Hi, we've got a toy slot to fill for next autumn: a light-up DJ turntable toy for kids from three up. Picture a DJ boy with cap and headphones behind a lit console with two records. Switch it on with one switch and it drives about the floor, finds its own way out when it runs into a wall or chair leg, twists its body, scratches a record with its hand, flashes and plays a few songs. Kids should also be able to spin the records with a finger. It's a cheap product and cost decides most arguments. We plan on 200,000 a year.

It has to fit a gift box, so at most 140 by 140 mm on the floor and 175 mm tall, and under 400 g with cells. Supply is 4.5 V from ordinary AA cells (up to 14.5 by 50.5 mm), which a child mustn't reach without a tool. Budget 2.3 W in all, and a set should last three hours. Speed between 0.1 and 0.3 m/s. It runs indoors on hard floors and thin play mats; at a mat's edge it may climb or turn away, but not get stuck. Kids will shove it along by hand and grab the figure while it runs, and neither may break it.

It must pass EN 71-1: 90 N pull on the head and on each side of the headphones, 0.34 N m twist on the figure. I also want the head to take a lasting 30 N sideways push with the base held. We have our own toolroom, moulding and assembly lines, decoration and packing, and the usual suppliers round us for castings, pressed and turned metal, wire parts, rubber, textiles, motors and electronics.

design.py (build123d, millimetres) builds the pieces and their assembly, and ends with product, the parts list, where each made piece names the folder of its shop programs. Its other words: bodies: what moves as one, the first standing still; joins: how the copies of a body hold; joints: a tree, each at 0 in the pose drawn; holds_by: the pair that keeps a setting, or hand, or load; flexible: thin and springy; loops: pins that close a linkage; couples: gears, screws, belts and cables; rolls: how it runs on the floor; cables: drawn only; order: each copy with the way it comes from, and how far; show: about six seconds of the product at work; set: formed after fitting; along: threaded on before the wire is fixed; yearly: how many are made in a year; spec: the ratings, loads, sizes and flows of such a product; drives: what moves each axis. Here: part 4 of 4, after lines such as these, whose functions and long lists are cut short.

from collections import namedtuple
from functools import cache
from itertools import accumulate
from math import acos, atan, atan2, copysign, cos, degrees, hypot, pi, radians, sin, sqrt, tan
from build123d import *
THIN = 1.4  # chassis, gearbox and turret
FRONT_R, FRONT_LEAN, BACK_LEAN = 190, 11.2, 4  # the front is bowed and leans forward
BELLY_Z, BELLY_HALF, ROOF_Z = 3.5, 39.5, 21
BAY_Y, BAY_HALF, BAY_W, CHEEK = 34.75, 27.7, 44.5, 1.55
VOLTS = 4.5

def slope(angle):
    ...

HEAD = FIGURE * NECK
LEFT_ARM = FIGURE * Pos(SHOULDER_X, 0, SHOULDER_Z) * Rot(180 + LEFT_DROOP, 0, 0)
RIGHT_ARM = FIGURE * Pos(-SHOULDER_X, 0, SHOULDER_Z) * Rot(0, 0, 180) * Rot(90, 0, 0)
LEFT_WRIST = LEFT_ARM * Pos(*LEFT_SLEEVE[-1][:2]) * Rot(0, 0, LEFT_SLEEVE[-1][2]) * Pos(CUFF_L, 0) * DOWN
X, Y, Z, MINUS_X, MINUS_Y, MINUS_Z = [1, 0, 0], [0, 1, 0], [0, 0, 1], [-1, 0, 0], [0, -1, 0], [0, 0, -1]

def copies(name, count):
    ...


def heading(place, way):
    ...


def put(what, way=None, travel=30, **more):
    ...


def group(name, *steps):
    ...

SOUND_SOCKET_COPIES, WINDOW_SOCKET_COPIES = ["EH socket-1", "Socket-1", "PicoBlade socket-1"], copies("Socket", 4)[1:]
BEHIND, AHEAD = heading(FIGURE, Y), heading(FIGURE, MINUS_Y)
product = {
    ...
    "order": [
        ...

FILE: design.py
        group("window lamps", put("Window board-1"), put(["Blue LED-1", "Blue LED-2", "Green LED-1", "Yellow LED-1", "Red LED-1"], MINUS_Y, 10), put(WINDOW_SOCKET_COPIES, Y, 10)),
        put("Console-1", Z, 85),
        put(copies("Console screw", 4), MINUS_Z, 20),
        put("Window-1", [0, -slope(FRONT_LEAN), 1], 60),
        put("@window lamps", Z, 50),
        put(copies("Plug", 4)[1:], Z, 10),
        put("@deck", Z, 30),
        put(copies("Deck screw", 4), MINUS_Z, 70),
        put(copies("Foot", 2), MINUS_Z, 15),
        group("left hand", put("Left hand-1"), put("Wrist weight-1", heading(LEFT_WRIST, MINUS_X), 15)),
        group("left arm", put("Left sleeve lower-1"), put("@left hand", heading(LEFT_ARM, MINUS_Z), 15), put("Left sleeve upper-1", heading(LEFT_ARM, MINUS_Z), 15)),
        group("right arm", put("Right sleeve back-1"), put("Right hand-1", heading(RIGHT_ARM, MINUS_Z), 15), put("Right sleeve front-1", heading(RIGHT_ARM, MINUS_Z), 15)),
        group("head", put("Face-1"), put(copies("Ear cup", 2), BEHIND), put("Hair-1", BEHIND), put(copies("Head screw", 2), BEHIND, 50), put("Fringe-1", AHEAD), put("Cap-1", heading(HEAD, Z)), put("Headband-1", heading(HEAD, Z)),
              put("Visor-1", AHEAD), put("Visor plate-1", AHEAD, 10)),
        group("figure", put("Torso front-1"), put("@head", BEHIND, 60), put("@left arm", BEHIND, 60), put("@right arm", BEHIND, 60), put("Torso back-1", BEHIND, 40), put(copies("Torso screw", 3), BEHIND)),
        put("@figure", Z),
        put("Waist screw-1", BEHIND),
        put(copies("Cell", 3), MINUS_Z),
        put("Battery door-1", path=[[3.5, 0, 0], [0, 0, -20]], turn={"at": [-BAY_HALF - 1.6, BAY_Y, BELLY_Z + THIN], "axis": Y, "angle": 8}),
        put("Door screw-1", MINUS_Z, 20),
    ],
    "show": [
        {"light": True, "seconds": 0.3},
        {"move": {"drive shaft": -1080, "drive wheel": 1080}, "seconds": 2.4, "steady": True},
        {"move": {"drive shaft": -1440}, "seconds": 0.8, "steady": True},
        {"move": {"drive shaft": -2520, "drive wheel": 2160}, "seconds": 2.4, "steady": True},
    ],
    "spec": {"size": [123, 122, 155], "grams": 295, "volts": VOLTS, "watts": 2.3, "run_hours": 3,  # the mass is an estimate: 225 g, and 70 g of cells
             "loads": [{"joint": "waist", "newton_metres": 0.34}, *({"on": "Cap-1", "newtons": 30, "way": way} for way in (X, Y)),  # the torque test of EN 71-1, and a child's push on the head
                       {"on": "Face-1", "newtons": 90, "way": Z}, {"on": "Ear cup-1", "newtons": 90, "way": heading(HEAD, X)}]},  # the tension test of EN 71-1; for an ear cup it is made with the head held
}
